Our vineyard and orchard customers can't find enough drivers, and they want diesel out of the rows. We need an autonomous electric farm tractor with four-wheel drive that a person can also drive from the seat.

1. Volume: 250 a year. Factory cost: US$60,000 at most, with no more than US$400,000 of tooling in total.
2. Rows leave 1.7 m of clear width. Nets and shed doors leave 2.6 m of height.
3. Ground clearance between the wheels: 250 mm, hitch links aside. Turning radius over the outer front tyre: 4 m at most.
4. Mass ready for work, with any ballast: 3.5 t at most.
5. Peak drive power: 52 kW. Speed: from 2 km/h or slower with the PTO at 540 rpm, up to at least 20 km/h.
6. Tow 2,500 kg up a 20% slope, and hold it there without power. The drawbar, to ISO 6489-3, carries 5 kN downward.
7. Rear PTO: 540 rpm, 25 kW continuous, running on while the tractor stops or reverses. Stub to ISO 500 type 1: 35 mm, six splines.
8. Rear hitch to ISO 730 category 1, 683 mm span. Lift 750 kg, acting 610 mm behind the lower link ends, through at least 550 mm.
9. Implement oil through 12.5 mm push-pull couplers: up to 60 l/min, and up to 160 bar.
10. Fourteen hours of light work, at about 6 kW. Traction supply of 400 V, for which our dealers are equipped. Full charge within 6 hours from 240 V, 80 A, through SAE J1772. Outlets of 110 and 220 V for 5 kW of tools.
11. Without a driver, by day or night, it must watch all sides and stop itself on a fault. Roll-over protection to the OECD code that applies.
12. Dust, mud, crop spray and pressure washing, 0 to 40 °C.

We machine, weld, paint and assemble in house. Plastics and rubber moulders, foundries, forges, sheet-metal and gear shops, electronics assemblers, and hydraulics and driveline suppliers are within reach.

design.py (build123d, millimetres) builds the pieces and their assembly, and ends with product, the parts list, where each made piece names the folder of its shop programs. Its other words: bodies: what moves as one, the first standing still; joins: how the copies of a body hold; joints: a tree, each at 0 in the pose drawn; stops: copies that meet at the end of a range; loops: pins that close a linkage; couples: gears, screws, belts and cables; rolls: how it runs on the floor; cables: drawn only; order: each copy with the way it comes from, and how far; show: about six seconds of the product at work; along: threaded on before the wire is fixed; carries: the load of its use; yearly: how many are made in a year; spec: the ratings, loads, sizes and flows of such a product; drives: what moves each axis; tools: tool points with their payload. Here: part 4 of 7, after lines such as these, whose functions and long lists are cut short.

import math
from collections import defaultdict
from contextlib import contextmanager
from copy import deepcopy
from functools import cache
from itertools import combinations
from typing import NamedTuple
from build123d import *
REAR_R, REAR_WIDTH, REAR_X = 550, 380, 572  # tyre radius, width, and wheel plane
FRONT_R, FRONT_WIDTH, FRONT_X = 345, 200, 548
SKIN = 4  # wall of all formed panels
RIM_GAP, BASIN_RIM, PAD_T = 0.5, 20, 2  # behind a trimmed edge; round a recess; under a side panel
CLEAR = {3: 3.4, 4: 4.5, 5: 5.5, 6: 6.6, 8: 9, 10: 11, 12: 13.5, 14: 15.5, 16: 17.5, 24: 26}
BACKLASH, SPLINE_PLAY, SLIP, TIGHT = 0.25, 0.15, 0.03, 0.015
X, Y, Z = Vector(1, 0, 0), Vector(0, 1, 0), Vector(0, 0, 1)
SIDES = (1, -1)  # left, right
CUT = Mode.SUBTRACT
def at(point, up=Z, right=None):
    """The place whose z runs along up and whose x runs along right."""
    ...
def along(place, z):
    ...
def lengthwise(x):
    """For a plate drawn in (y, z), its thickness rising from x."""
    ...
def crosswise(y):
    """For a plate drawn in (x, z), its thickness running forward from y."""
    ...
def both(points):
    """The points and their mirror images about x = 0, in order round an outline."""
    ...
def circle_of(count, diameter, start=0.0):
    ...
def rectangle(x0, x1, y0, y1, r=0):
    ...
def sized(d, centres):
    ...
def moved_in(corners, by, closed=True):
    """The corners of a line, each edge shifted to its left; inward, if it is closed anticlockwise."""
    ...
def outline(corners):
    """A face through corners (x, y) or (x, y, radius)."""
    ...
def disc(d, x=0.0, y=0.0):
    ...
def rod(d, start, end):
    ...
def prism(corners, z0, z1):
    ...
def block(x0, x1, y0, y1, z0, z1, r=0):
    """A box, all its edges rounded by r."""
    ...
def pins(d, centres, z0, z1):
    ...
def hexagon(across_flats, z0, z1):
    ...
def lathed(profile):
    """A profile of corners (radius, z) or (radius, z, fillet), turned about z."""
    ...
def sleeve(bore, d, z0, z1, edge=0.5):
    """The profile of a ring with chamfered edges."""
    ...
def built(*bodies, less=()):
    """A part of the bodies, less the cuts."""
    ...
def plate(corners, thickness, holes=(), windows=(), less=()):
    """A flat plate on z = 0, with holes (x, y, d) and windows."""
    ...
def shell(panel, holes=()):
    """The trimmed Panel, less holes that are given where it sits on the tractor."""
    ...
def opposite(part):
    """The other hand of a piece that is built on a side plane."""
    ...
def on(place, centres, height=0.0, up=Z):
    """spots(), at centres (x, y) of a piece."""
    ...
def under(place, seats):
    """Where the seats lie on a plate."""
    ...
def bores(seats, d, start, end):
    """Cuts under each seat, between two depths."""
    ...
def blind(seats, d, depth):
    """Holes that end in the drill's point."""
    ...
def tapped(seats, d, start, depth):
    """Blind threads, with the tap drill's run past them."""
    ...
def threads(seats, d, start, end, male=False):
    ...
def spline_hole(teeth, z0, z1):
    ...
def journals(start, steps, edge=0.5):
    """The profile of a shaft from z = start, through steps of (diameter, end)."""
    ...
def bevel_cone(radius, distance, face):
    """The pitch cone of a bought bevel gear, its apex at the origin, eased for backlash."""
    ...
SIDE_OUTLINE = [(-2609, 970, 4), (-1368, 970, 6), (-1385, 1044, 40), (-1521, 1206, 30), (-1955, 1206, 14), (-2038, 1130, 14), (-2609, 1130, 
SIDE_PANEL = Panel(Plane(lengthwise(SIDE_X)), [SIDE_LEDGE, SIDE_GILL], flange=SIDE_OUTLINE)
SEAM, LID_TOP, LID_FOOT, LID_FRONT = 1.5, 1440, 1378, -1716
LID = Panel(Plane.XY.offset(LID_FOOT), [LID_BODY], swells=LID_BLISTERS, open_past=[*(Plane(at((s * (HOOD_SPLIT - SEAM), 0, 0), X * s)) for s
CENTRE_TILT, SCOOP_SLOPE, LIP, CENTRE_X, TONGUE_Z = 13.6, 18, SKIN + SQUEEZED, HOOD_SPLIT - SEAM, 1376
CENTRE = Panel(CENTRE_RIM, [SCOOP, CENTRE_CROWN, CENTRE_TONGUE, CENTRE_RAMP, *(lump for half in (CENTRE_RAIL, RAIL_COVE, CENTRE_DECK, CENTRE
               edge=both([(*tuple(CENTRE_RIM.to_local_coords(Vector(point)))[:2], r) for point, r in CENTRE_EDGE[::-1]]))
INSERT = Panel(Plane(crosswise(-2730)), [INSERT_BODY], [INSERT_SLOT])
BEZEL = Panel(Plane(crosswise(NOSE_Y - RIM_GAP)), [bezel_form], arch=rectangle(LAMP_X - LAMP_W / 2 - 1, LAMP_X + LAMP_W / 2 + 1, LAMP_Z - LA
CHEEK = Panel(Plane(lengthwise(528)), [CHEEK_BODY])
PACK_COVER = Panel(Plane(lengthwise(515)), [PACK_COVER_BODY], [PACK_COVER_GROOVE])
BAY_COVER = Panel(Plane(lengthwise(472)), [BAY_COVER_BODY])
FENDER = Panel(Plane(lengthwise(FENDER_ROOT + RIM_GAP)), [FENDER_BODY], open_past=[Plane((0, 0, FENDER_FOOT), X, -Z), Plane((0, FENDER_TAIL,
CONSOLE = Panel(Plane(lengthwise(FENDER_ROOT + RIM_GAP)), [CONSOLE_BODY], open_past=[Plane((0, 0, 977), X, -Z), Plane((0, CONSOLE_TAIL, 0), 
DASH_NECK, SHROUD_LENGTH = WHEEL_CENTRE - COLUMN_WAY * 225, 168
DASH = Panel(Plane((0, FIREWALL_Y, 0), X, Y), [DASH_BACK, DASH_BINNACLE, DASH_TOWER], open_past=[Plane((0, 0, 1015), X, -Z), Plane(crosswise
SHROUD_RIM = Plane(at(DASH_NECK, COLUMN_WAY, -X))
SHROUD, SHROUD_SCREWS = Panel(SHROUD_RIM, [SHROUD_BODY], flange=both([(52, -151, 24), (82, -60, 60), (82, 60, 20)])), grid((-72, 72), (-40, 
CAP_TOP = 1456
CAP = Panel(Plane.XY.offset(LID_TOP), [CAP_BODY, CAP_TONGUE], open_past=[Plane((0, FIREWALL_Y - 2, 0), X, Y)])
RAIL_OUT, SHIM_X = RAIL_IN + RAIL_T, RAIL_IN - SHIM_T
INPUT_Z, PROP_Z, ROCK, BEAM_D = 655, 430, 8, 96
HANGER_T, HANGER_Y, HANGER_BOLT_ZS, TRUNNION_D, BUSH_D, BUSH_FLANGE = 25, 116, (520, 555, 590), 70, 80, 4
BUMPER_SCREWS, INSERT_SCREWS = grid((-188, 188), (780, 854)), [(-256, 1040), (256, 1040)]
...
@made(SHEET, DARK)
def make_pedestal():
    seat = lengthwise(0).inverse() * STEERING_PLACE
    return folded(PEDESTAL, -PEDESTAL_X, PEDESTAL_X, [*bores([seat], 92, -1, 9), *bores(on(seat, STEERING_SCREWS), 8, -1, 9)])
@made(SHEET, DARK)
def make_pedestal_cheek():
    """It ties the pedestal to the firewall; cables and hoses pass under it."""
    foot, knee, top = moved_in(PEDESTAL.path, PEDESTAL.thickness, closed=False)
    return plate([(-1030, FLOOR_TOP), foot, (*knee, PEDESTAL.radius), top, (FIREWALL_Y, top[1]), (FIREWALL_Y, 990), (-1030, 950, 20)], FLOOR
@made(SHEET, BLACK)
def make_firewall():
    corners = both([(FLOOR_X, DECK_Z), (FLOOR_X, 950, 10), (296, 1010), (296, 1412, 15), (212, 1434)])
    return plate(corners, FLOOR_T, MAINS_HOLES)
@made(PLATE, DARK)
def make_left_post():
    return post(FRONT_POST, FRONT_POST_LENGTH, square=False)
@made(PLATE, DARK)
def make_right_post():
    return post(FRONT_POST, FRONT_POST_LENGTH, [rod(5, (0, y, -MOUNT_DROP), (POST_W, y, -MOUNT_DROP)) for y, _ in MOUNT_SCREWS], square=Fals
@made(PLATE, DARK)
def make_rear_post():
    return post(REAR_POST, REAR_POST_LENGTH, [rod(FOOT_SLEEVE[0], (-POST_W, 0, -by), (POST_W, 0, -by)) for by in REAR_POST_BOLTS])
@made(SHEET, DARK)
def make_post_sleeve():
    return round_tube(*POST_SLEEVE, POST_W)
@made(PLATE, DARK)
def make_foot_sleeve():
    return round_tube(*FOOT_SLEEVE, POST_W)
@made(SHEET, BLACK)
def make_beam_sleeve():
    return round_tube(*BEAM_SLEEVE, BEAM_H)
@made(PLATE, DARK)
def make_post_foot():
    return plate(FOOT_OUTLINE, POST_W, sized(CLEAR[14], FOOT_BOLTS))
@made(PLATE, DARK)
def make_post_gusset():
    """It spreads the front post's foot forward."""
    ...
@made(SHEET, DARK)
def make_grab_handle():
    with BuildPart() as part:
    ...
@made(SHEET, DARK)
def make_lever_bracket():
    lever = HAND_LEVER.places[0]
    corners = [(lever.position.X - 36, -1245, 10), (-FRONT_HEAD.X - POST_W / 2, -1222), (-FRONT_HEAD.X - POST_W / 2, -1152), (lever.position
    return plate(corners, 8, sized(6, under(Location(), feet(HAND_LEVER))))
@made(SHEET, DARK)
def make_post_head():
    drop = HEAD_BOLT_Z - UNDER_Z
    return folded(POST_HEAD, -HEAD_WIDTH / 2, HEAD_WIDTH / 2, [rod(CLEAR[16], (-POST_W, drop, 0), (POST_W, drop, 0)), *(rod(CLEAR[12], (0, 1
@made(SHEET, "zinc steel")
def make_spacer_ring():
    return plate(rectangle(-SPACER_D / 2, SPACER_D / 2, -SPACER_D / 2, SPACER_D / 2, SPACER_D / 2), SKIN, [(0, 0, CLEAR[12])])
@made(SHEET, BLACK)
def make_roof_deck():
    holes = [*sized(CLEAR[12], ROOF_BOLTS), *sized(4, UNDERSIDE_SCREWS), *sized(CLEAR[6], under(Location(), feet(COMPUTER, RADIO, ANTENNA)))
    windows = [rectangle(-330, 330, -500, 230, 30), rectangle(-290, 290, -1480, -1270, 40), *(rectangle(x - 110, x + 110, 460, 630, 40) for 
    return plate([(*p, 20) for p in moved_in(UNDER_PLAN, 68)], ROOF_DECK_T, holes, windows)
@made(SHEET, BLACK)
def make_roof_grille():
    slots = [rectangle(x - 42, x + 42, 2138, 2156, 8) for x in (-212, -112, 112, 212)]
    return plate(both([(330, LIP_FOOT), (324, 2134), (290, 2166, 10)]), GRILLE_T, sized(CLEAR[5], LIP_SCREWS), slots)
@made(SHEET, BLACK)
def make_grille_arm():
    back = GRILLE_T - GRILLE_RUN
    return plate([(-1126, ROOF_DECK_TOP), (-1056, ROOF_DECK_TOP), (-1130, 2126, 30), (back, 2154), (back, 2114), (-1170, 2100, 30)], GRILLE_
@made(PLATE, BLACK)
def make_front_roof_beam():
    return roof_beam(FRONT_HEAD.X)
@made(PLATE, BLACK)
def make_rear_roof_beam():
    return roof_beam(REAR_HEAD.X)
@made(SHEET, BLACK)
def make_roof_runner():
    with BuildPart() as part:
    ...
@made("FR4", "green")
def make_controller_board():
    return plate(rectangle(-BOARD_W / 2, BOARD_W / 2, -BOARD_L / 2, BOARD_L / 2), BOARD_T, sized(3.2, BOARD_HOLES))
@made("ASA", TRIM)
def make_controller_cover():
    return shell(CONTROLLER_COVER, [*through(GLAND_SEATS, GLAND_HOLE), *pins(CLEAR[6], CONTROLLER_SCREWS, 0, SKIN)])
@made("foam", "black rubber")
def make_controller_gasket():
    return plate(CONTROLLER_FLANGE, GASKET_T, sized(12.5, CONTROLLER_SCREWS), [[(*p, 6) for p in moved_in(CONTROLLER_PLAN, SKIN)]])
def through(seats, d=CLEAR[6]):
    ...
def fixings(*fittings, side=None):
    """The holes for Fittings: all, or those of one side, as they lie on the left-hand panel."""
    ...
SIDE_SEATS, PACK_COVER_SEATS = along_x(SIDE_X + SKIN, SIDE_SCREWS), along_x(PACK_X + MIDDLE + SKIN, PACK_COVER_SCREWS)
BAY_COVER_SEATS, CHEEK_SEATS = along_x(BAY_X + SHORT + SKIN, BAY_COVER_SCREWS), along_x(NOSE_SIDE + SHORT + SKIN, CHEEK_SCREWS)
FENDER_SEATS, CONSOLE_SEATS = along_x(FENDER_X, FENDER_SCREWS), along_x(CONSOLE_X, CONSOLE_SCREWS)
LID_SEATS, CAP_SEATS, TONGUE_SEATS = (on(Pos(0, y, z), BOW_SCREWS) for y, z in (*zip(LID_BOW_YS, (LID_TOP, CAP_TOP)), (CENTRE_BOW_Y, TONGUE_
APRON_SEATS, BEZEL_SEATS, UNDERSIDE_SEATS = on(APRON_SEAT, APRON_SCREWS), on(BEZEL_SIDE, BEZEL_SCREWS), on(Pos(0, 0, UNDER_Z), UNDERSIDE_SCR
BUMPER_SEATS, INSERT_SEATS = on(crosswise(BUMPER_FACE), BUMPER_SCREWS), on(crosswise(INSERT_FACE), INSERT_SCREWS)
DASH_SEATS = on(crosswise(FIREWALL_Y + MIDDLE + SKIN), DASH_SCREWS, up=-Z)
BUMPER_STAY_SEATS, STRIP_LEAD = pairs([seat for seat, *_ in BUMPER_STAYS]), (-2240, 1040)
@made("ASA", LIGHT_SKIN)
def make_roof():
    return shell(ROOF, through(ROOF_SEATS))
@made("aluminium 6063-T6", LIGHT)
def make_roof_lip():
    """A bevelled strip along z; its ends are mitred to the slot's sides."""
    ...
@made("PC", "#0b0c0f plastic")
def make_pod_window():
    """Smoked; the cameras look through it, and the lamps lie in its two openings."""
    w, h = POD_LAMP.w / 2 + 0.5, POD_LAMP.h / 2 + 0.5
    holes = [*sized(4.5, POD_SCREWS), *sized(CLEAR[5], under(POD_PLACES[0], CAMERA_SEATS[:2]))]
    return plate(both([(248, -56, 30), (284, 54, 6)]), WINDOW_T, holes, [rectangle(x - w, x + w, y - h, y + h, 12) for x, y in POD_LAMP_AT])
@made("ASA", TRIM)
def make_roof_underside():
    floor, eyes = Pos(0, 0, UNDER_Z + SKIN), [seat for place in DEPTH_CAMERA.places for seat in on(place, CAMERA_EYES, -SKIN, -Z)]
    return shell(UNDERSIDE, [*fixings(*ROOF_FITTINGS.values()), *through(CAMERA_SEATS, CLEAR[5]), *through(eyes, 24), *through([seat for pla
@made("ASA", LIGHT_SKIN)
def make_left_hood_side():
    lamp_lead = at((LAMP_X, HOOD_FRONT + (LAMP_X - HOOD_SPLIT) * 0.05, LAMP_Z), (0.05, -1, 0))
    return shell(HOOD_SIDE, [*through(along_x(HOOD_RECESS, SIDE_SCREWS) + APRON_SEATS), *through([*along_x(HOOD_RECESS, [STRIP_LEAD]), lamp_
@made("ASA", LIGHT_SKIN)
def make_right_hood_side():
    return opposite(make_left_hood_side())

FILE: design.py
@made("rubber EPDM", "black rubber")
def make_side_pad():
    return plate([(*p, 10) for p in moved_in(SIDE_OUTLINE, 2)], PAD_T, [*sized(CLEAR[6], SIDE_SCREWS), (*STRIP_LEAD, 20)])


@made("ASA", TRIM)
def make_left_side_panel():
    return shell(SIDE_PANEL, [*through(SIDE_SEATS), *fixings(SIDE_STRIP, side=1)])


@made("ASA", TRIM)
def make_right_side_panel():
    return opposite(make_left_side_panel())


@made("aluminium 5052-H32", DARK)
def make_wing_plate():
    return plate(WING_PLATE, TRIM_T, sized(4.5, WING_PLATE_SCREWS))


@made("ASA", LIGHT_SKIN)
def make_hood_lid():
    return shell(LID, through(LID_SEATS + [along(seat, LID_TOP - CAP_TOP) for seat in CAP_SEATS]))


@made("ASA", TRIM)
def make_hood_centre():
    return shell(CENTRE, [*through(TONGUE_SEATS + pairs([along(seat, LIP) for seat in APRON_SEATS])), *through(pairs(on(WING_PLATE_SEAT, WING_PLATE_SCREWS)), 3.3)])


@made("ASA", TRIM)
def make_dash_cap():
    return shell(CAP, through(CAP_SEATS))


@made("ASA", TRIM)
def make_bumper():
    return shell(BUMPER, through(BUMPER_SEATS + BUMPER_STAY_SEATS))


@made("aluminium 5052-H32", BLACK)
def make_bumper_plate():
    return plate(both([(205, 764, 6), (222, 780, 6), (224, 856, 6), (210, 870, 6)]), TRIM_T, sized(CLEAR[6], BUMPER_SCREWS))


@made("ASA", TRIM)
def make_nose_insert():
    return shell(INSERT, [*through(INSERT_SEATS), *fixings(NOSE_LIGHT, NOSE_SENSOR)])


@made("ASA", TRIM)
def make_left_cheek():
    return shell(CHEEK, through(CHEEK_SEATS))


@made("ASA", TRIM)
def make_right_cheek():
    return opposite(make_left_cheek())


@made("ASA", TEAL)
def make_left_pack_cover():
    return shell(PACK_COVER, through(PACK_COVER_SEATS))


@made("ASA", TEAL)
def make_right_pack_cover():
    return opposite(make_left_pack_cover())


@made("ASA", TEAL)
def make_left_bay_cover():
    return shell(BAY_COVER, through(BAY_COVER_SEATS))


@made("ASA", TEAL)
def make_right_bay_cover():
    return opposite(make_left_bay_cover())


@made("ASA", LIGHT_SKIN)
def make_left_fender():
    return shell(FENDER, [*through(FENDER_SEATS), *fixings(TAIL_LAMP, side=1)])


@made("ASA", LIGHT_SKIN)
def make_right_fender():
    return opposite(make_left_fender())


@made("ASA", TRIM)
def make_left_console():
    return shell(CONSOLE, [*through(CONSOLE_SEATS), *fixings(MARKER_STRIP, side=1), *through(on(HANDLE_SEAT, HANDLE_SCREWS), SPACER_D + 1)])


@made("ASA", TRIM)
def make_right_console():
    seat = mirrored(JOYSTICK_SEAT)
    joystick = [*through(on(seat, JOYSTICK_SCREWS), SPACER_D + 1), *through([seat], JOYSTICK.port)]
    return opposite(shell(CONSOLE, [*through(CONSOLE_SEATS), *joystick, *fixings(MARKER_STRIP, *CONTROLS.values(), side=-1)]))


@made("ASA", TRIM)
def make_dash():
    return shell(DASH, [*through(DASH_SEATS), *fixings(CHARGE_INLET, OUTLET), *through([SHROUD_RIM.location], 48), *through(on(SHROUD_RIM.location, SHROUD_SCREWS), 3.3)])


@made("ASA", TRIM)
def make_column_shroud():
    return shell(SHROUD, [*through([along(SHROUD_RIM.location, SHROUD_LENGTH)], 48), *through(on(SHROUD_RIM.location, SHROUD_SCREWS, SKIN), 4.5)])


@made("ASA", TRIM)
def make_left_bezel():
    return shell(BEZEL, through(BEZEL_SEATS))


@made("ASA", TRIM)
def make_right_bezel():
    return opposite(make_left_bezel())


# ---------------------------------------------------------------- bought: standard parts

SCREW_NORMS = {"Cap screw": "ISO4762", "Hex bolt": "ISO4017", "Button screw": "ISO7380", "Set screw": "ISO4026"}
CAP_HEADS = {3: 5.5, 4: 7, 5: 8.5, 6: 10, 8: 13, 10: 16, 12: 18, 14: 21, 16: 24}
BUTTON_HEADS = {4: (7.6, 2.2), 5: (9.5, 2.75), 6: (10.5, 3.3)}
HEXAGONS = {6: (10, 4, 5.2), 8: (13, 5.3, 6.8), 10: (16, 6.4, 8.4), 12: (18, 7.5, 10.8), 14: (21, 8.8, 12.8), 16: (24, 10, 14.8), 20: (30, 12.5, 18), 24: (36, 15, 21.5)}  # across flats, head, nut


@cache
def make_cap_screw(d, length):
    return built(rod(CAP_HEADS[d], (0, 0, 0), (0, 0, d)), rod(d, (0, 0, 0), (0, 0, -length)), less=[hexagon(round(0.8 * d), d / 2, d)])


@cache
def make_hex_bolt(d, length):
    return built(hexagon(HEXAGONS[d][0], 0, HEXAGONS[d][1]), rod(d, (0, 0, 0), (0, 0, -length)))


@cache
def make_button_screw(d, length):
    r, h = BUTTON_HEADS[d][0] / 2, BUTTON_HEADS[d][1]
    return built(lathed([(0, -length), (d / 2, -length), (d / 2, 0), (r, 0), (r, 0.2 * h), (0.8 * r, 0.65 * h), (0.45 * r, h), (0, h)]), less=[hexagon(d - 2, h / 3, h)])


@cache
def make_nut(d):
    """With its nylon insert."""
    flats, _, height = HEXAGONS[d]
    return built(hexagon(flats, 0, height), lathed([(0, height), (0.47 * flats, height), (0.4 * flats, height + 0.3 * d), (0, height + 0.3 * d)]), less=[rod(d, (0, 0, 0), (0, 0, 30))])


@cache
def make_set_screw(d, length):
    return built(rod(d, (0, 0, 0), (0, 0, -length)), less=[hexagon(d / 2, -d / 2, 0)])


def taper_ring(bore, d, width, outer):
    """The cone with its rollers bears on z = 0, the cup on the far face."""
    a, b, step = bore / 2, d / 2, 4.5
    if outer:
        return built(lathed([(b - 3, step), (b, step), (b, width - 0.3), (b - 0.3, width), (b - 7, width)]))
    return built(lathed([(a, 0.3), (a + 0.3, 0), (a + 8, 0), (b - 3.04, step), (b - 6.04, width - (width - step) / 4), (a + 4, width - 2), (a + 4, width), (a, width)]))


def bearing_ring(number, outer):
    bore, d, width = BEARINGS[str(number)]
    if "taper" in BEARING_KINDS.get(str(number), ""):
        return taper_ring(bore, d, width, outer)
    r, play, seat = (bore + 0.32 * (d - bore)) / 2 + 0.04 * outer, 0.04 * outer, d / 2 if outer else bore / 2
    edge, ridge = seat + (-0.3 if outer else 0.3), r + (d - bore) / 7
    half = [(seat, 0.3), (edge, 0), (r, 0), (r, width / 4 - play), (ridge, width / 4 - play)]
    return built(lathed([*half, *((x, width - z) for x, z in reversed(half))]))


@cache
def make_inner_ring(number):
    return bearing_ring(number, False)


@cache
def make_outer_ring(number):
    return bearing_ring(number, True)


@cache
def make_seal(bore, d, width):
    return built(lathed([(bore / 2, 0), (d / 2, 0), (d / 2, width), (d / 2 - 2, width), (d / 2 - 2, 2), (bore / 2 + 3, 2), (bore / 2 + 3, width - 1), (bore / 2, width - 1)]))

PIECES |= {"Dowel": {"bought": f"ISO2338 {DOWEL_D}x30"}, "Tapping screw": {"bought": "TAPPING 4.2x9.5", "finish": "zinc steel"}}
BALLAST_ROD, GEARBOX_STUD, WASHER_T = 2 * BALLAST_END + 50, COVER_FACE - GEARBOX_LENGTH + 17, 1
PIECES["Gearbox stud"] = {"bought": f"ROD M10x{GEARBOX_STUD}", "finish": "zinc steel"}
PIECES["Ballast rod"] = {"bought": f"ROD M16x{BALLAST_ROD}", "finish": "zinc steel"}
PIECES["Sealing washer"] = {"bought": f"sealing washer 6.2 x 12 x {WASHER_T}", "finish": "black rubber", "material": "rubber EPDM"}


def make_sealing_washer():
    return built(lathed(rectangle(3.1, 6, 0, WASHER_T)))


def make_dowel():
    return built(lathed(journals(0, [(DOWEL_D, 30)], 1.2)))


def make_tapping_screw():
    return built(lathed([(0, -9.5), (0.4, -9.5), (2.1, -6.1), (2.1, 0), (4, 0), (4, 2), (2.6, 3.5), (0, 3.5)]))


def make_ballast_rod():
    return built(rod(16, (0, 0, 0), (0, 0, -BALLAST_ROD)))


def make_gearbox_stud():
    return built(rod(10, (0, 0, 0), (0, 0, -GEARBOX_STUD)))


def needle_cage(bore, d, width):
    return built(lathed(sleeve(bore, d - TIGHT, 0, width, 0.3)))


@bought("needle cage K{}x{}x{}".format(*NEEDLES), 0.04)
def make_needle_cage():
    return needle_cage(*NEEDLES)


@bought("needle cage K{}x{}x{}".format(*PILOT_NEEDLES), 0.019)
def make_pilot_cage():
    return needle_cage(*PILOT_NEEDLES)


@bought("needle cage K{}x{}x{}".format(*IDLER_NEEDLES), 0.024)
def make_idler_cage():
    return needle_cage(*IDLER_NEEDLES)


@cache
def make_feed_pipe(length):
    """The hose leaves its screw-in swivel head along x. Its end is closed and opens sideways, so the oil does not push it out of its collar."""
    pipe = lathed([(0, -length), (FEED_D / 2 - 0.5, -length), (FEED_D / 2, 1 - length), (FEED_D / 2, -20), (7, -20), (7, 0), (9, 6), (9, 18, 2), (0, 18)])
    ways = [rod(6, (0, 0, 4 - length), (0, 0, 15)), rod(5, (0, 0, 12), (10, 0, 12)), rod(4, (-8, 0, FEED_OUTLET - length), (8, 0, FEED_OUTLET - length))]
    return built(pipe, hexagon(19, 0, 6), less=ways)


@bought("grease nipple M6, DIN 71412 A", 0.003, "zinc steel", threads=threads([Location()], 6, 0, 6, male=True))
def make_grease_nipple():
    return built(hexagon(7, 0, 3), lathed([(0, -6), (3, -6), (3, 3), (2.2, 5), (3.25, 8), (2.2, 10.5), (0, 10.5)]))


@bought(f"wrapped bronze bush {TIE_PIN_D} x {PIN_D} x {EYE_T}, with grease pockets and a lip seal at each end", 0.018, "bronze", "phosphor bronze")
def make_steering_bush():
    return built(lathed(sleeve(TIE_PIN_D + SLIP, PIN_D + 0.04, 0, EYE_T, 0.3)), less=[rod(4, (0, 0, EYE_T / 2), (0, -PIN_D, EYE_T / 2))])


@bought("O-ring NBR 145 x 2.5", 0.003, "black rubber", "rubber NBR")
def make_axle_seal():
    with BuildPart() as ring:
        Torus((HOUSING_BORE - 4 + 2.5) / 2, 1.25)
    return ring.part


@bought("self-locking lock nut KMK 12, M60x2", 0.17, threads=[{"male": False, "d": 60, "pitch": 2, "from": [0, 0, 0], "to": [0, 0, 11]}])
def make_lock_nut():
    return built(lathed([(30, 0), (36.5, 0), (40, 3), (40, 11), (30, 11)]), less=[Rot(0, 0, a) * block(37, 41, -3.5, 3.5, 0, 11) for a in range(0, 360, 90)])


@bought("magnetic oil plug M16, with seal", 0.055, "zinc steel", threads=threads([Location()], 16, 0, 16, male=True))
def make_oil_plug():
    return make_hex_bolt(16, 16)


@bought("gearbox breather M16", 0.06, "brass", "brass", threads=threads([Location()], 16, 0, 16, male=True))
def make_breather():
    return built(make_hex_bolt(16, 16), rod(20, (0, 0, 10), (0, 0, 18)))


@bought("shaft end washer 45 x 11 x 4", 0.045)
def make_end_washer():
    return built(lathed(sleeve(11, 45, 0, 4)))


@bought("shim ring DIN 988, 45 x 55, chosen in steps of 0.05", 0.006)
def make_pinion_shim():
    return built(lathed(rectangle(22.55, 27.5, 0, MESH_SHIM_T)))


SENSOR_REACH = SPEED_SENSOR_AT[2] - REAR_R - CROWN_R - 1


@bought(f"Hall speed sensor 12 V, M14, {SENSOR_REACH} long, with direction output and keyed plug", 0.1, "zinc steel", threads=threads([Location()], 14, 0, 20, male=True))
def make_speed_sensor():
    return built(lathed(journals(-SENSOR_REACH, [(12, -20), (14, 6), (16, 22)])), hexagon(19, 0, 6))


@bought("large washer ISO 7093, 17 x 50 x 3", 0.041, "zinc steel")
def make_large_washer():
    return built(lathed(rectangle(8.5, 25, 0, 3)))


@bought(f"spacer sleeve 6.4 x 12 x {CAP_TOP - SKIN - LID_TOP}", 0.001, "black plastic", "PA6")
def make_cap_spacer():
    return built(lathed(rectangle(3.2, 6, 0, CAP_TOP - SKIN - LID_TOP)))


@bought("spacer washer 6.4 x 12 x 2", 0.001, "zinc steel")
def make_gasket_stop():
    return built(lathed(rectangle(3.2, 6, 0, GASKET_STOP)))


@bought("cable gland M25x1.5, IP68, with insert and strain relief", 0.025, "black plastic", "PA6", threads=[{"male": True, "d": 25, "pitch": 1.5, "from": [0, 0, 0], "to": [0, 0, -10]}])
def make_gland():
    return built(hexagon(30, 0, 6), lathed([(0, -10), (12.5, -10), (12.5, 6), (15, 6), (15, 26, 5), (0, 26)]), less=[rod(17, (0, 0, -10), (0, 0, 26))])


@bought("gland nut M25x1.5", 0.003, "black plastic", "PA6", threads=[{"male": False, "d": 25, "pitch": 1.5, "from": [0, 0, 0], "to": [0, 0, 6]}])
def make_gland_nut():
    return built(hexagon(32, 0, 6), less=[rod(25, (0, 0, 0), (0, 0, 6))])


POWER_PAIR, SIGNAL_PAIR = "shielded high-voltage socket and elbow plug 600 V 250 A, IP67, touch proof, with interlock", "sealed 12-way socket and elbow plug 12 V, IP67"
COOLANT_PAIR, PANEL_THREAD = "dry-break coolant coupling 12 mm, with elbow", [{"male": True, "d": 25, "pitch": 1.5, "from": [0, 0, 0], "to": [0, 0, -10]}]


def panel_socket(bore):
    return built(hexagon(30, 0, 4), lathed([(0, -10), (12.5, -10), (12.5, 20), (0, 20)]), less=[rod(bore, (0, 0, -10), (0, 0, 20))])


def elbow_plug(bore):
    """Its cable or hose leaves along x."""
    ways = [rod(25, (0, 0, 6), (0, 0, 20)), rod(bore, (0, 0, 20), (0, 0, PLUG_REACH)), rod(bore, (0, 0, PLUG_REACH), (PLUG_DROP, 0, PLUG_REACH))]
    return built(lathed([(0, 6), (18, 6), (18, 22), (15, 22), (15, PLUG_REACH + 14, 5), (0, PLUG_REACH + 14)]), rod(24, (0, 0, PLUG_REACH), (PLUG_DROP, 0, PLUG_REACH)), less=ways)


@bought(POWER_PAIR, 0.06, "orange plastic", "PA6", threads=PANEL_THREAD)
def make_power_socket():
    return panel_socket(18)


@bought(POWER_PAIR, 0.1, "orange plastic", "PA6")
def make_power_plug():
    return elbow_plug(18)


@bought(SIGNAL_PAIR, 0.02, "black plastic", "PA6", threads=PANEL_THREAD)
def make_signal_socket():
    return panel_socket(8)


@bought(SIGNAL_PAIR, 0.04, "black plastic", "PA6")
def make_signal_plug():
    return elbow_plug(8)


@bought(COOLANT_PAIR, 0.04, "aluminium", "aluminium", threads=PANEL_THREAD)
def make_coolant_socket():
    return panel_socket(16)


@bought(COOLANT_PAIR, 0.08, "aluminium", "aluminium")
def make_coolant_plug():
    return elbow_plug(16)


@cache
def make_grommet(d):
    r = 0.51 * d
    return built(lathed([(r - 4, -12), (r - 1, -12), (r, -10), (r, 0), (r + 4, 0), (r + 4, 2), (r - 4, 2)]))


@bought("snap-in tyre valve TR413, with cap", 0.007, "black rubber", "rubber EPDM")
def make_tyre_valve():
    return built(lathed([(0, -7), (5.5, -7), (5.9, -5), (5.9, 0), (7, 0.5), (6, 4), (4, 16), (4, 32), (0, 32)]))


@bought("spacer sleeve 3.2 x 6 x 8", 0.001, "white plastic", "PA6")
def make_board_spacer():
    return built(lathed(sleeve(3.2, 6, 0, BOARD_LIFT, 0.2)))


# ---------------------------------------------------------------- bought: drive line

MOTOR = "liquid-cooled permanent-magnet motor 400 V, 30 kW rated, 52 kW peak, 4200 rpm, with resolver"
SPEED_CLUTCH, RANGE_CLUTCH = (f"wet multi-plate {use} clutch {2 * r} mm, {torque} N m, 2 MPa, spring released, with drive pins and stationary oil feed collar"
                              for use, r, torque in (("speed", SPEED_DRUM_R, 800), ("range", DRUM_R, 450)))
PTO_CLUTCH, FRONT_CLUTCH = (f"wet multi-plate {use} clutch 106 mm, 300 N m, 2 MPa, spring released, with a pilot bearing between drum and hub, and stationary oil feed collar" for use in ("PTO", "front drive"))
DIFFERENTIAL = "differential with bevel reducer 10:41, tone ring, hydraulic lock and stationary oil feed collar"
BRAKE, FINAL_DRIVE = "wet disc brake 165 mm, 900 N m, with a hydraulic service piston and a spring-applied parking piston", "planetary reducer 6:1, 8 kN m, its sun cut on a splined shaft"
FRONT_AXLE = "driven steering axle for 20 kN, with bevel reducer 13:1, steering cylinder and angle sensor"


@bought(MOTOR, 42, "aluminium", "aluminium")
def make_motor_stator():
    r, end = MOTOR_D / 2, MOTOR_LENGTH
    case = lathed([(25.05, 0), (28, 0), (28, -4), (MOTOR_PILOT / 2 - SLIP, -4), (MOTOR_PILOT / 2 - SLIP, 0), (90, 0), (90, 14), (r, 40), (r, end - 30, 8), (60, end - 30), (60, end, 5), (0, end),
                   (0, end - 19), (25.05, end - 19), (25.05, end - 59.9), (66, end - 59.9), (66, 39.9), (25.05, 39.9)])
    flange = prism(rectangle(-100, 100, -100, 100, 12), 0, 14) - rod(100, (0, 0, 0), (0, 0, 14))
    return built(case, flange, block(-100, -45, -60, 60, end - 32, end + 10, 5), less=pins(CLEAR[10], MOTOR_SCREWS, 0, 14))


@bought(MOTOR, 18)
def make_motor_rotor():
    return built(lathed(journals(-3, [(50, 40), (130, MOTOR_LENGTH - 60), (50, MOTOR_LENGTH - 20)])), less=[spline_hole(MOTOR_SPLINE, -3, 29)])


def feed_collar(z0, z1, groove, port, side, r=DRUM_R):
    """It stands still on a drum, held by the pipe that is pushed tight into its boss. Oil runs from the pipe's side to a groove all round, and on through the drum's wall."""
    pipe, inlet = side * (r + FEED_OFF), FEED_SEAT + FEED_OUTLET
    near, far = sorted((side * (r - 4), pipe + side * 9))
    ways = [lathed(rectangle(0, r + 2, groove - 1.5, groove + 1.5)), rod(3, (inlet, pipe, port), (inlet, side * r, groove))]
    ways += [rod(d, (x0, pipe, port), (x1, pipe, port)) for d, x0, x1 in ((FEED_D, -10, FEED_BOSS), (FEED_D + 3, inlet - 2, inlet + 2))]
    return built(rod(2 * r + 10, (0, 0, z0), (0, 0, z1)), block(-10, FEED_BOSS, near, far, z0, z1), less=[rod(2 * r + 0.06, (0, 0, z0), (0, 0, z1)), *ways])


def drum_wall(z0, z1):
    """The outside of a drum: the collar's track between two lips."""
    return [(DRUM_R + 2, z0), (DRUM_R + 2, z0 + 1.5), (DRUM_R, z0 + 1.5), (DRUM_R, z1 - 1.5), (DRUM_R + 2, z1 - 1.5), (DRUM_R + 2, z1)]


def oil_hole(z, r=DRUM_R):
    return rod(3, (42, 0, z), (r + 1, 0, z))


PISTON_BACK, CLUTCH_BOSS_R = 23, 32


def gear_clutch_drum(r):
    """Splined to its shaft, and open toward its gear. The oil's room lies behind the plates and their piston."""
    boss, floor, back = CLUTCH_BOSS_R, PLATE_PACK + 0.1, CLUTCH_LENGTH - 1
    case = lathed([(0, 0), (boss, 0), (boss, floor), (r - 3, floor), (r - 3, 1), (r, 1), (r, back - 0.5), (r - 0.5, back), (boss, back), (boss, CLUTCH_LENGTH), (0, CLUTCH_LENGTH)])
    return built(case, less=[spline_hole(MAIN_SPLINE, 0, CLUTCH_LENGTH), lathed(rectangle(boss, r - 3, PISTON_BACK, PISTON_BACK + 3)), oil_hole(PISTON_BACK + 2, r)])


def gear_clutch_hub(r):
    """Its pins stay in the gear, which it always turns with."""
    pins_in_gear = [Pos(x, y) * lathed(journals(-DRIVE_REACH, [(DRIVE_D - SLIP, 2)], 1)) for x, y in DRIVE_PINS]
    return built(lathed(rectangle(CLUTCH_BOSS_R + 0.05, r - 3.05, 0, PLATE_PACK)), *pins_in_gear)


def gear_clutch_collar(r):
    return feed_collar(2.1, CLUTCH_LENGTH - 2.1, PISTON_BACK + 2, CLUTCH_LENGTH / 2, -1, r)


@bought(SPEED_CLUTCH, 1.1)
def make_speed_clutch_drum():
    return gear_clutch_drum(SPEED_DRUM_R)


@bought(SPEED_CLUTCH, 0.8)
def make_speed_clutch_hub():
    return gear_clutch_hub(SPEED_DRUM_R)


@bought(SPEED_CLUTCH, 0.65)
def make_speed_clutch_collar():
    return gear_clutch_collar(SPEED_DRUM_R)


@bought(RANGE_CLUTCH, 0.85)
def make_range_clutch_drum():
    return gear_clutch_drum(DRUM_R)


@bought(RANGE_CLUTCH, 0.55)
def make_range_clutch_hub():
    return gear_clutch_hub(DRUM_R)


@bought(RANGE_CLUTCH, 0.6)
def make_range_clutch_collar():
    return gear_clutch_collar(DRUM_R)


def plate_clutch_drum(socket):
    floor = SOCKET_DEPTH + 2
    case = lathed([(0, 0), (19, 0), (19, 2), (22, 2), (22, 11), *drum_wall(11, 51), (45.05, 51), (45.05, floor), (0, floor)])
    return built(case, less=[socket, lathed(rectangle(30, 44, 16, 24)), oil_hole(20)])


def plate_clutch_hub(spline):
    return built(lathed(journals(SOCKET_DEPTH + 2.1, [(90, 55), (37, PLATE_CLUTCH)])), less=[spline_hole(spline, SOCKET_DEPTH, PLATE_CLUTCH)])


def plate_clutch_collar():
    return feed_collar(12.6, 49.4, 20, PLATE_PORT, 1)


@bought(PTO_CLUTCH, 1.2)
def make_pto_clutch_drum():
    return plate_clutch_drum(hexagon(QUILL_HEX + 0.1, 0, SOCKET_DEPTH))


@bought(PTO_CLUTCH, 0.9)
def make_pto_clutch_hub():
    return plate_clutch_hub(PTO_SPLINE)


@bought(PTO_CLUTCH, 0.85)
def make_pto_clutch_collar():
    return plate_clutch_collar()


@bought(FRONT_CLUTCH, 1.2)
def make_front_clutch_drum():
    return plate_clutch_drum(spline_hole(DRUM_SPLINE, 0, SOCKET_DEPTH))


@bought(FRONT_CLUTCH, 0.9)
def make_front_clutch_hub():
    return plate_clutch_hub(HUB_SPLINE)


@bought(FRONT_CLUTCH, 0.85)
def make_front_clutch_collar():
    return plate_clutch_collar()


YOKE_SCREW = at((23.5, 0, RUN_OUT / 2), X)


@bought("universal joint 600 N m, with a splined yoke and a weld yoke for tube 60 x 3", 2.3, BLACK, threads=threads([YOKE_SCREW], 8, 0, 9))
def make_universal_joint():
    cross = YOKE_SOCKET + 30
    jaws = [lengthwise(x) * prism([(-16, YOKE_SOCKET), (16, YOKE_SOCKET), (16, cross + 16, 16), (-16, cross + 16, 16)], 0, 12) for x in (-36, 24)]
    jaws += [crosswise(y) * prism([(-16, cross - 16, 16), (16, cross - 16, 16), (16, YOKE_LENGTH - 12), (-16, YOKE_LENGTH - 12)], 0, 12) for y in (36, -24)]
    hubs = [lathed(journals(0, [(47, YOKE_SOCKET - 6), (80, YOKE_SOCKET + 8)], 2)), lathed(journals(YOKE_LENGTH - 20, [(80, YOKE_LENGTH - 8), (PROP_D, YOKE_LENGTH), (PROP_D - 2 * PROP_WALL, YOKE_LENGTH + 15)], 1))]
    return built(*hubs, *jaws, rod(22, (-37, 0, cross), (37, 0, cross)), rod(22, (0, -37, cross), (0, 37, cross)), less=[spline_hole(YOKE_SPLINE, 0, YOKE_SOCKET), *bores([YOKE_SCREW], 8, -1, 14)])


@bought("PTO stub to ISO 500 type 1, 35 mm, 6 splines", 1.55, threads=threads([at((0, 0, STUB_SPLINE.start), -Z)], 10, 0, 22))
def make_pto_stub():
    flutes = [Rot(0, 0, a) * prism([(13.9, -3), (18, -5.4), (18, 5.4), (13.9, 3)], PTO_END_Y - 76, PTO_END_Y) for a in range(0, 360, 60)]
    profile = journals(STUB_SPLINE.start, [STUB_SPLINE.step, (35 + TIGHT, PTO_BEARINGS[1] + 17), (42, PTO_NOSE_Y + 2), (34.9, PTO_END_Y)], 1)
    groove = Pos(0, 0, PTO_GROOVE_Y) * Solid.make_torus(PTO_GROOVE_D / 2 + PTO_GROOVE_R, PTO_GROOVE_R)
    return shaft(profile, [STUB_SPLINE], [*flutes, groove, *tapped([at((0, 0, STUB_SPLINE.start), -Z)], 10, 0, 22)])


PINION_R = CROWN_R * BEVEL[0] / BEVEL[1]


@bought(DIFFERENTIAL, 11.3)
def make_differential():
    """Its crown wheel lies on the right, so that the PTO turns clockwise, seen from behind, while the tractor drives forward."""
    near, far = bevel_cone(CROWN_R, PINION_R, 0.3)
    track = [(56, 2 - LOCK_X - CLUTCH_LENGTH), (DRUM_R, 2 - LOCK_X - CLUTCH_LENGTH), (DRUM_R, -2 - LOCK_X), (56, -2 - LOCK_X)]
    case = [(0, -DIFF_X - TAPER_W), (25 + TIGHT / 2, -DIFF_X - TAPER_W), (25 + TIGHT / 2, -DIFF_X), (29, -DIFF_X), (29, -70), (56, -50, 10), *track, (56, near[1]), near, far, (far[0], 36), (56, 40), (29, 70), (29, DIFF_X), (25 + TIGHT / 2, DIFF_X), (25 + TIGHT / 2, DIFF_X + TAPER_W), (0, DIFF_X + TAPER_W)]
    return built(lathed(case), less=[*(spline_hole(SUN_SPLINE, s * SUN_START, s * 100) for s in SIDES), oil_hole(-LOCK_X - PISTON_BACK - 2)])


@bought(DIFFERENTIAL, 0.6)
def make_lock_collar():
    return gear_clutch_collar(DRUM_R)


@bought(DIFFERENTIAL, 0.65)
def make_bevel_pinion():
    """Its apex lies on the axle; z runs forward."""
    near, far = bevel_cone(PINION_R, CROWN_R, 0.3)
    bore, _, width = BEARINGS["209"]
    start, end, shoulder = BEVEL_SPLINE.start - GEARBOX_Y, -GEARBOX_Y - width - MESH_SHIM_T, -GEARBOX_Y - width - 7
    return built(lathed([(0, near[1]), near, far, (23, CROWN_R + 2), (28, CROWN_R + 5), (28, end), (bore / 2, end), (bore / 2, shoulder), (0, shoulder)]), less=[spline_hole(BEVEL_SPLINE, start, end)])


def axle_ring(profile, length, dowel_seats, *more):
    """A housing in the rear axle's stack, with a drain plug below and a filler plug above."""
    plugs = [at((0, s * (AXLE_FLANGE / 2 - 1), length / 2), Y * s) * hexagon(17, 0, 8) for s in SIDES]
    return built(lathed(profile), *plugs, *more, less=[*pins(CLEAR[12], AXLE_SCREWS, 0, length), *blind(dowel_seats, DOWEL_D, 16)])


BRAKE_NOSE, BRAKE_PORT_Y = NOSE_END - RAIL_OUT, 137


@bought(BRAKE, 8, BLACK, "cast iron")
def make_brake_housing():
    """Its nose passes the rail, and centres it in the carrier's socket, clear of its floor; its spigot centres the ring gear."""
    nose, bore, r, spigot = HOUSING_BORE / 2 - SLIP, OIL_BORE / 2, AXLE_FLANGE / 2, SPIGOT_D / 2 - SLIP
    groove = [(nose, BRAKE_NOSE + 2.8), (HOUSING_BORE / 2 - 2, BRAKE_NOSE + 2.8), (HOUSING_BORE / 2 - 2, BRAKE_NOSE + 6.2), (nose, BRAKE_NOSE + 6.2)]
    profile = [(bore, BRAKE_NOSE), (nose - 1, BRAKE_NOSE), (nose, BRAKE_NOSE + 1), *groove, (nose, 0), (r, 0, 2), (r, BRAKE_T, 2), (spigot, BRAKE_T), (spigot, BRAKE_T + SPIGOT_H - 1), (spigot - 1, BRAKE_T + SPIGOT_H),
               (bore, BRAKE_T + SPIGOT_H), (bore, 32.1), (83, 32.1), (83, 7.9), (bore, 7.9)]
    return axle_ring(profile, BRAKE_T, on(Location(), AXLE_DOWELS, BRAKE_T), block(r - 4, BRAKE_PORT_Y + 11, -15, 15, 2, BRAKE_T - 2, 3))


@bought(BRAKE, 2.5)
def make_brake_discs():
    return built(lathed([(0, 0), (24, 0), (24, 8), (82.5, 8), (82.5, 32), (0, 32)]), less=[spline_hole(SUN_SPLINE, 0, 32)])


@bought(FINAL_DRIVE, 9, BLACK, "cast iron")
def make_ring_gear():
    r, spigot, seat = AXLE_FLANGE / 2, SPIGOT_D / 2, FINAL_T - SPIGOT_H - 0.5
    profile = [(spigot, 0), (r, 0, 2), (r, FINAL_T, 2), (spigot, FINAL_T), (spigot, seat), (OIL_BORE / 2, seat), (OIL_BORE / 2, 62.1), (PLANETARY[2] / 2, 62.1), (PLANETARY[2] / 2, 4), (spigot, 4)]
    return axle_ring(profile, FINAL_T, on(Location(), AXLE_DOWELS, 0, -Z) + on(Location(), AXLE_DOWELS, FINAL_T))


@bought(FINAL_DRIVE, 1.4)
def make_sun_gear():
    """Cut in one with its shaft, whose splines run through the brake's discs into the differential."""
    spline = SUN_SPLINE._replace(start=SUN_START + 0.5 - RAIL_OUT - BRAKE_T, end=-6)
    return shaft(journals(spline.start, [spline.step, (31, 0.1), (PLANETARY[0], 37.5)]), [spline])


@bought(FINAL_DRIVE, 7)
def make_planet_carrier():
    sun, planet, _ = PLANETARY
    return built(lathed([(0, 37.6), (94, 37.6), (94, 62), (40, 62), (40, FINAL_T - 1), (0, FINAL_T - 1)]), *pins(planet - 0.2, circle_of(3, sun + planet), 4.05, 37.6), less=[spline_hole(AXLE_SPLINE, 37.6, FINAL_T)])


def cone_gear(radius, distance, back, shaft_d):
    """A bevel gear's profile from its axis outward, ending on its shaft."""
    near, far = bevel_cone(radius, distance, 0.3)
    return [(0, near[1]), near, far, (far[0], distance + back), (shaft_d / 2, distance + back)]


FRONT_CROWN = (61.5 * FRONT_PAIRS[0][0] / FRONT_PAIRS[0][1], 61.5)
BARREL_END, RACK_D = math.ceil(RACK_TRAVEL) + 32, 32
ACROSS = at((0, 0, 0), X, Y)


def fork(x0, x1, y, width=52):
    """Two jaws for a tie rod, along x, with the pin's hole at x1."""
    jaws = [(-RACK_DROP + s * EYE_GAP / 2, -RACK_DROP + s * CLEVIS_W / 2) for s in SIDES]
    plan = outline([(x0, y - width / 2), (x1 + width / 2, y - width / 2, width / 2), (x1 + width / 2, y + width / 2, width / 2), (x0, y + width / 2)])
    return [prism(plan.cut(disc(d, x1, y)).faces()[0], *jaw) for d, jaw in zip((TIE_NUT + 0.05, TIE_PIN_D), jaws)]


@bought(FRONT_AXLE, 43, BLACK, "ductile iron")
def make_axle_beam():
    r, shoulder = BEAM_D / 2, HANGER_Y - BUSH_FLANGE - 0.1
    tube = lathed([(0, -KINGPIN_X), *((b, a) for a, b in both([(KINGPIN_X, 31), (360, 31), (250, r), (95, r), (60, 88)])[::-1]), (0, KINGPIN_X)])
    hollow = lathed([(0, -KINGPIN_X), *((b, a) for a, b in both([(KINGPIN_X, 23), (110, 23), (110, 14.05), (80, 14.05), (50, 76)])[::-1]), (0, KINGPIN_X)])
    trunnions = crosswise(0) * lathed(journals(-HANGER_Y - HANGER_T, [(TRUNNION_D - 0.08, -shoulder), (92, shoulder), (TRUNNION_D - 0.08, HANGER_Y + HANGER_T)], 1))
    heads = [Pos(s * KINGPIN_X, 0) * lathed([(0, -32), (45, -32), (45, 42), (0, 42)]) for s in SIDES]
    barrel = rod(BARREL_D, (-BARREL_END, RACK_Y, -RACK_DROP), (BARREL_END, RACK_Y, -RACK_DROP))
    brackets = [lengthwise(s * 118 - 8) * prism([(RACK_Y - 20, -RACK_DROP + 16), (RACK_Y + 16, -RACK_DROP - 20), (20, -36), (-36, 20)], 0, 16) for s in SIDES]
    cuts = [ACROSS * hollow, rod(29.9, (0, 0, 0), (0, 150, 0)), rod(RACK_D + 0.08, (-BARREL_END, RACK_Y, -RACK_DROP), (BARREL_END, RACK_Y, -RACK_DROP)), rod(36, (0, 40, 0), (0, 74, 0)),
            rod(CYLINDER_BORE, (-RACK_TRAVEL - 12, RACK_Y, -RACK_DROP), (RACK_TRAVEL + 12, RACK_Y, -RACK_DROP))]
    cuts += [Pos(s * KINGPIN_X, 0) * lathed([(0, -32), (10.05, -32), (10.05, -27.1), (37, -27.1), (37, 24), (0, 24)]) for s in SIDES]
    cuts += pins(40, [(s * KINGPIN_X, 0) for s in SIDES], 27, 42)
    return built(ACROSS * tube, trunnions, *heads, barrel, *brackets, less=cuts)


@bought(FRONT_AXLE, 4.3, "chrome")
def make_steering_rod():
    end = RACK_END - 27
    parts = [rod(RACK_D, (0, RACK_Y, -RACK_DROP), (end, RACK_Y, -RACK_DROP)), rod(CYLINDER_BORE - 0.1, (0, RACK_Y, -RACK_DROP), (12, RACK_Y, -RACK_DROP)),
             block(end - 6, end, RACK_Y - 26, RACK_Y + 26, -RACK_DROP - CLEVIS_W / 2, -RACK_DROP + CLEVIS_W / 2), *fork(end, RACK_END, RACK_Y)]
    return built(*parts, *(mirror(part, Plane.YZ) for part in parts))


@bought(FRONT_AXLE, 11.5, BLACK, "ductile iron")
def make_left_knuckle():
    spindle = Pos(0, 0, -HUB_DROP) * ACROSS
    body = [lathed([(0, -146), (62, -146, 8), (62, -32.1), (0, -32.1)]), spindle * lathed([(0, 0), (52, 0), (52, 100), (66, 112), (66, 136.9), (0, 136.9)]),
            block(50, 78, -30, 30, -60, 58), prism([(-30, -30, 30), (50, -30), (50, 30), (-30, 30, 30)], 42.1, 58), rod(39.9, (0, 0, 28), (0, 0, 43)), *(Rot(0, 0, -90) * jaw for jaw in fork(40, ARM, 0))]
    return built(*body, less=[rod(110, (0, 0, -139), (0, 0, -38)), rod(24, (0, 0, -38), (0, 0, -32)), spindle * rod(45.1, (0, 0, 0), (0, 0, 140))])


@bought(FRONT_AXLE, 11.5, BLACK, "ductile iron")
def make_right_knuckle():
    return opposite(make_left_knuckle())


@bought(FRONT_AXLE, 0.8)
def make_front_pinion():
    neck = PINION_END.start - RUN_OUT
    return shaft([*cone_gear(*FRONT_CROWN, 10, 29.8), (14.9, neck), (11.5, neck), *journals(neck, [(23, PINION_END.start), PINION_END.step])[3:]], [PINION_END])


@bought(FRONT_AXLE, 6.5)
def make_front_differential():
    near, far = bevel_cone(*FRONT_CROWN[::-1], 0.3)
    end = [(r, KINGPIN_X - z) for r, z in cone_gear(*HALF_SHAFT_BEVEL, 8, 28)]
    return built(lathed([*((r, -z) for r, z in end), (14, -55), (38, -35), (38, near[1]), near, far, (far[0], 26), (14, 55), *end[::-1]]))


@bought(FRONT_AXLE, 0.6)
def make_kingpin_shaft():
    near, far = bevel_cone(*HUB_BEVEL, 0.3)
    foot = [(10, -HUB_DROP - near[1]), (near[0], -HUB_DROP - near[1]), (far[0], -HUB_DROP - far[1]), (far[0], -136), (0, -136)]
    return built(lathed([*((r, -z) for r, z in cone_gear(*HALF_SHAFT_BEVEL[::-1], 7, 20)), *foot]))


HUB_FACE = FRONT_HUB_X - KINGPIN_X


@bought(FRONT_AXLE, 6.2, DARK, threads=threads(on(Pos(0, 0, HUB_FACE), FRONT_STUDS), 14, 0, 18))
def make_front_hub():
    flange = [(22.5, 137), (94, 137), (94, HUB_FACE), (44, HUB_FACE), (44, HUB_FACE + 12, 3), (0, HUB_FACE + 12)]
    return built(lathed([*cone_gear(*HUB_BEVEL[::-1], 8, 45), *flange]), less=pins(14, FRONT_STUDS, 137, HUB_FACE))


# ---------------------------------------------------------------- bought: rims and tyres
# Their sections are drawn in chords

BEAD_GRIP, CARCASS = 1, 14  # on the radius, as the air holds the beads against the flanges; the tyre's wall


def both_faces(half):
    """Half a section in (radius, width), and its mirror image."""
    return [*half, *((r, -z) for r, z in reversed(half))]


def valve_seat(rim):
    """In the wall of the rim's well, facing the hub."""
    a, b = (Vector(r, 0, z) for r, z in rim.line[:2])
    inward = (b - a).normalized().cross(Y)
    return at((a + b) / 2 + inward * rim.thickness, inward)


def rim_band(rim, *lugs, less=()):
    line = both_faces(rim.line[::-1])[::-1]
    return built(lathed(line + moved_in(line, rim.thickness, closed=False)[::-1]), *lugs, less=[*bores([valve_seat(rim)], VALVE_HOLE, -1, rim.thickness + 1), *less])


@bought("tractor rim W12 x 24, drop centre, with four lugs for an adjustable-track disc", 26, LIGHT)
def make_rear_rim():
    top, root = RIM_LUG_T / 2, REAR_RIM.bore + 1
    angle = lathed([(RIM_LUG_R, -top), (root - 13, -top), (root - 9, -top - 4), (root - 9, -RIM_LUG_FOOT), (root, -RIM_LUG_FOOT), (root, top), (RIM_LUG_R, top)])
    lug = angle & block(0, root, -RIM_LUG_W / 2, RIM_LUG_W / 2, -RIM_LUG_FOOT, top)
    return rim_band(REAR_RIM, *(Rot(0, 0, turn) * lug for turn in range(45, 360, 90)), less=pins(CLEAR[16], RIM_BOLTS, -top, top))


@bought("tractor rim W6 x 16, drop centre, to weld", 6.2, LIGHT)
def make_front_rim():
    return rim_band(FRONT_RIM)

def tyre(rim, wall, tread, blocks, count):
    """A hollow carcass on the rim's bead seats, with the tread's blocks set round it."""
    (r0, z0), (r1, z1), (r2, z2) = rim.line[1:4]

    def seat(z):
        return r0 - BEAD_GRIP + (r1 - r0) * (z - z0) / (z1 - z0), z

    def flange(r):
        return r, z1 + (z2 - z1) * (r - r1) / (r2 - r1)

    outside = [seat(z1 - 22), seat(z1 - 6), flange(r1 + 6), flange(r2 - 6), (r2 + 4, z2), *wall]
    (crown_r, crown_z), widest = wall[-1], max(wall, key=lambda point: point[1])
    inside = [(r1 + 20, z1 - 20), (widest[0], widest[1] - CARCASS), (crown_r - 2 * CARCASS, wall[-3][1] - CARCASS), (crown_r - CARCASS, crown_z - CARCASS)]
    carcass = lathed(both_faces([*outside[::-1], *inside]))
    crown = Rot(0, 0, 180) * lathed(both_faces([(crown_r - 5, crown_z - 3), *tread]))
    lugs = [(turn, crown & (at((0, 0, 0), X, Y) * prism(plan, rim.line[-1][0], 700))) for turn, plan in blocks]
    return built(carcass, *(deepcopy(lug).rotate(Axis.Z, turn + k * 360 / count) for k in range(count) for turn, lug in lugs))


@bought("tractor tyre 380/65 R24, tubeless, lugged", 58, "black rubber", "rubber")
def make_rear_tyre():
    wall = [(342, 169), (352, 175), (385, 181), (420, 185), (455, 181), (490, 174), (506, 163), (516, 140)]
    tread = [(490, 160), (450, 174), (462, REAR_WIDTH / 2), (526, REAR_WIDTH / 2), (539, 176), (547, 110), (REAR_R, 45)]
    bar = [(-100, -14), (-62, -22), (30, 72), (100, 200), (52, 200), (-8, 92)]
    return tyre(REAR_RIM, wall, tread, [(9, bar), (0, [(u, -v) for u, v in bar])], 20)


@bought("tractor tyre 200/70 R16, tubeless, block tread", 15, "black rubber", "rubber")
def make_front_tyre():
    wall = [(227, 91), (234, 95), (270, 98), (310, 93), (324, 85), (330, 70)]
    tread = [(312, 82), (290, 90), (298, FRONT_WIDTH / 2), (331, FRONT_WIDTH / 2), (340, 90), (FRONT_R, 33)]
    shoulder, middle = [(-24, 42), (16, 36), (28, 110), (-22, 110)], [(-26, -26), (12, -30), (26, 26), (-12, 30)]
    return tyre(FRONT_RIM, wall, tread, [(7.5, shoulder), (7.5, [(-u, -v) for u, v in shoulder]), (0, middle)], 24)


# ---------------------------------------------------------------- bought: hitch

LIFT_CYLINDER = f"hydraulic cylinder 50/28, {LIFT_LONGEST - LIFT_SHORTEST:.0f} stroke, 180 bar, with ball eye, load check valve and position sensor"
TOP_LINK = "hydraulic top link cylinder 50/28, 200 stroke, category 1, with ball eyes and check valves"
BALL_JOINT, STABILISER = f"weld-on ball joint, bore {PIN_D}", "threaded telescopic stabiliser with its own lock, category 1"


def ball(bore=PIN_D):
    """Its pin lies along x."""
    with BuildPart() as part:
        Sphere(BALL_D / 2, rotation=(0, 90, 0))
        add(rod(2 * BALL_D, (-BALL_W / 2, 0, 0), (BALL_W / 2, 0, 0)), mode=Mode.INTERSECT)
        add(rod(bore, (-BALL_D, 0, 0), (BALL_D, 0, 0)), mode=CUT)
    return part.part


def ball_eye(neck):
    """The socket round a ball on the origin; its shank runs along z."""
    with BuildPart() as part:
        add(lengthwise(-EYE_T / 2) * prism([(-EYE_R, -EYE_R, EYE_R), (EYE_R, -EYE_R, EYE_R), (EYE_R, 18, 30), (28, neck), (-28, neck), (-EYE_R, 18, 30)], 0, EYE_T))
        Sphere(BALL_D / 2 + SLIP, rotation=(0, 90, 0), mode=CUT)
    return part.part


def barrel(stroke):
    """From the eye along z; the pin lies along x."""
    end = BORE_START + PISTON + stroke
    ports = [block(-11, 11, -BARREL_D / 2 - 18, -20, z - 11, z + 11, 3) for z in (BORE_START + 12, end - 12)]
    case = lathed([(0, 52), (BARREL_D / 2, 52, 3), (BARREL_D / 2, end + 34, 3), (0, end + 34)])
    return built(ball_eye(52), case, *ports, less=[rod(CYLINDER_BORE, (0, 0, BORE_START), (0, 0, end)), rod(ROD_D + 0.08, (0, 0, end), (0, 0, end + 34))])


def piston_rod(shortest, neck):
    top = BORE_START - shortest
    return lathed([(0, top), (CYLINDER_BORE / 2 - 0.04, top), (CYLINDER_BORE / 2 - 0.04, top + PISTON), (ROD_D / 2, top + PISTON), (ROD_D / 2, -neck), (0, -neck)])


def ball_end(bore, neck):
    """A category 1 ball in its eye, on the origin; the shank points to -z."""
    eye = lengthwise(-EYE_T / 2 - 2) * prism([(-30, -neck), (30, -neck), (38, -20, 30), (38, 38, 38), (-38, 38, 38), (-38, -20, 30)], 0, EYE_T + 4)
    return built(eye, ACROSS * lathed([(0, -17.5), (14, -17.5), (22, -8, 12), (22, 8, 12), (14, 17.5), (0, 17.5)]), less=[rod(bore, (-20, 0, 0), (20, 0, 0))])


@bought(LIFT_CYLINDER, 4.1, BLACK)
def make_lift_barrel():
    return barrel(LIFT_LONGEST - LIFT_SHORTEST)


@bought(LIFT_CYLINDER, 0.45)
def make_lift_ball():
    return ball()


def clevis(gap, r, throat):
    """On the origin, with its pin along x; its back lies toward -z."""
    width = gap + 2 * LUG_T
    jaws = lengthwise(-width / 2) * prism([(-r, -throat - 18, 8), (r, -throat - 18, 8), (r, r, r), (-r, r, r)], 0, width)
    return built(jaws, less=[block(-gap / 2, gap / 2, -r, r, -throat, r), rod(PIN_D, (-width, 0, 0), (width, 0, 0))])


@bought(LIFT_CYLINDER, 3.5, "chrome")
def make_lift_rod():
    return built(piston_rod(LIFT_SHORTEST, 70), clevis(BALL_GAP, 28, 58))


@bought(BALL_JOINT, 0.5, BLACK)
def make_link_eye():
    return ball_eye(EYE_NECK)


@bought(BALL_JOINT, 0.45)
def make_link_ball():
    return ball()


STAY_HEAD = (75, 95)


@bought(STABILISER, 1.2, BLACK)
def make_stabiliser_sleeve():
    room = rod(30.06, (0, 0, STAY_HEAD[0] - STAY_TRAVEL), (0, 0, STAY_HEAD[1] + STAY_TRAVEL))
    return built(ball_eye(EYE_NECK), lathed(journals(EYE_NECK, [(40, 140)], 2)), hexagon(41, 138, 150), less=[room, rod(24.06, (0, 0, STAY_HEAD[1]), (0, 0, 150))])


@bought(STABILISER, 1.2, "zinc steel")
def make_stabiliser_rod():
    return built(lathed(journals(STAY_HEAD[0], [(30, STAY_HEAD[1]), (24, STAY_LENGTH - 50)])), at((0, 0, STAY_LENGTH), Z, Y) * clevis(EYE_GAP, 26, 40))


@bought(STABILISER, 0.45)
def make_stabiliser_ball():
    return ball()


@bought(TOP_LINK, 3.6, BLACK)
def make_top_link_barrel():
    return barrel(2 * TOP_TRAVEL)


@bought(TOP_LINK, 0.45)
def make_top_link_ball():
    return ball()


@bought(TOP_LINK, 2.8, "chrome")
def make_top_link_rod():
    return built(piston_rod(TOP_LENGTH - TOP_TRAVEL, 50), ball_end(19.3, BALL_END))


@bought("weld-on ball end, category 1, bore 22.4", 0.9, BLACK)
def make_ball_end():
    return ball_end(22.4, BALL_END)


# ---------------------------------------------------------------- bought: battery, electrics and hydraulics

POLE_SEATS = on(Pos(0, 0, MODULE_H + POLE_H), POLES)
PACK_UNITS = (CONTACTOR, FUSE, BRANCH_FUSES, PRECHARGE, MONITOR)
COLD_PLACE = Pos(0, 0, COLD_Z)
COLD_TAPS = on(Location(), under(COLD_PLACE, feet(*PACK_UNITS)))


@bought("lithium-ion module 40 V 8.5 kWh, with cell monitor, protection and thermistors", 52, "aluminium", "aluminium", threads=threads(POLE_SEATS, 8, 0, 14))
def make_battery_module():
    pockets = [block(x - 19, x + 19, y - 19, y + 19, MODULE_FOOT, MODULE_H) for x, y in MODULE_SCREWS]
    case = prism(rectangle(-MODULE_W / 2, MODULE_W / 2, -MODULE_L / 2, MODULE_L / 2, 5), 0, MODULE_H)
    return built(case, *pins(24, POLES, MODULE_H, MODULE_H + POLE_H), less=[*pockets, *pins(CLEAR[8], MODULE_SCREWS, 0, MODULE_FOOT), *tapped(POLE_SEATS, 8, 0, 14)])


@bought("liquid cold plate 920 x 1180 x 12", 27, "aluminium", "aluminium", threads=threads(COLD_TAPS, 6, 0, COLD_T))
def make_cold_plate():
    cuts = [*bores(COLD_TAPS, 6, 0, COLD_T), *pins(CLEAR[8], MODULE_BOLTS, -COLD_T, 0), *pins(11, COLD_SCREWS, -6.5, 0), *pins(CLEAR[6], COLD_SCREWS, -COLD_T, 0)]
    return built(prism(rectangle(-460, 460, PACK_FRONT + 30, PACK_REAR - 30, 10), -COLD_T, 0), less=cuts)


def unit(u, *more, less=(), hole=CLEAR[6]):
    """The box on its flange, with a keyed socket at each end."""
    w, length, socket = u.w / 2, u.length / 2, 40 if u.w > 150 else 8
    with BuildPart() as part:
        extrude(outline(rectangle(-w, w, -length, length, 6)), u.h - 12 * u.fins)
        extrude(outline(rectangle(-w, w, -length - 22, length + 22, 6)), UNIT_FOOT)
        add([block(-socket, socket, -length - 12, length + 12, UNIT_FOOT, min(u.h - 4 - 12 * u.fins, 40)), *more])
        if u.fins:
            add([block(x - 2, x + 2, 8 - length, length - 8, u.h - 12, u.h) for x in range(15 - int(w), int(w) - 10, 22)])
        add([*pins(hole, u.holes, 0, UNIT_FOOT), *less], mode=CUT)
    return part.part


@bought("traction inverter 400 V 200 A, liquid cooled, with safe torque off, torque limit by gear, and fused outlets of 50 A and 10 A", 11, "aluminium", "aluminium")
def make_inverter():
    return unit(INVERTER)


@bought("motor pump unit 400 V 12 kW, up to 75 l/min or 177 bar, with relief valve and steering priority", 32, BLACK)
def make_power_pack():
    return unit(POWER_PACK, rod(170, (0, -140, 112), (0, 40, 112)), block(-60, 60, 40, 140, 30, 170, 8))


def fan(r, z):
    blades = [Rot(0, 0, a) * block(0.3 * r, r - 5, -r / 10, r / 10, z + 14, z + 20) for a in range(0, 360, 72)]
    return [lathed(rectangle(r - 8, r, z - 5, z + 30)), rod(0.8 * r, Z * (z + 5), Z * (z + 40)), *blades]
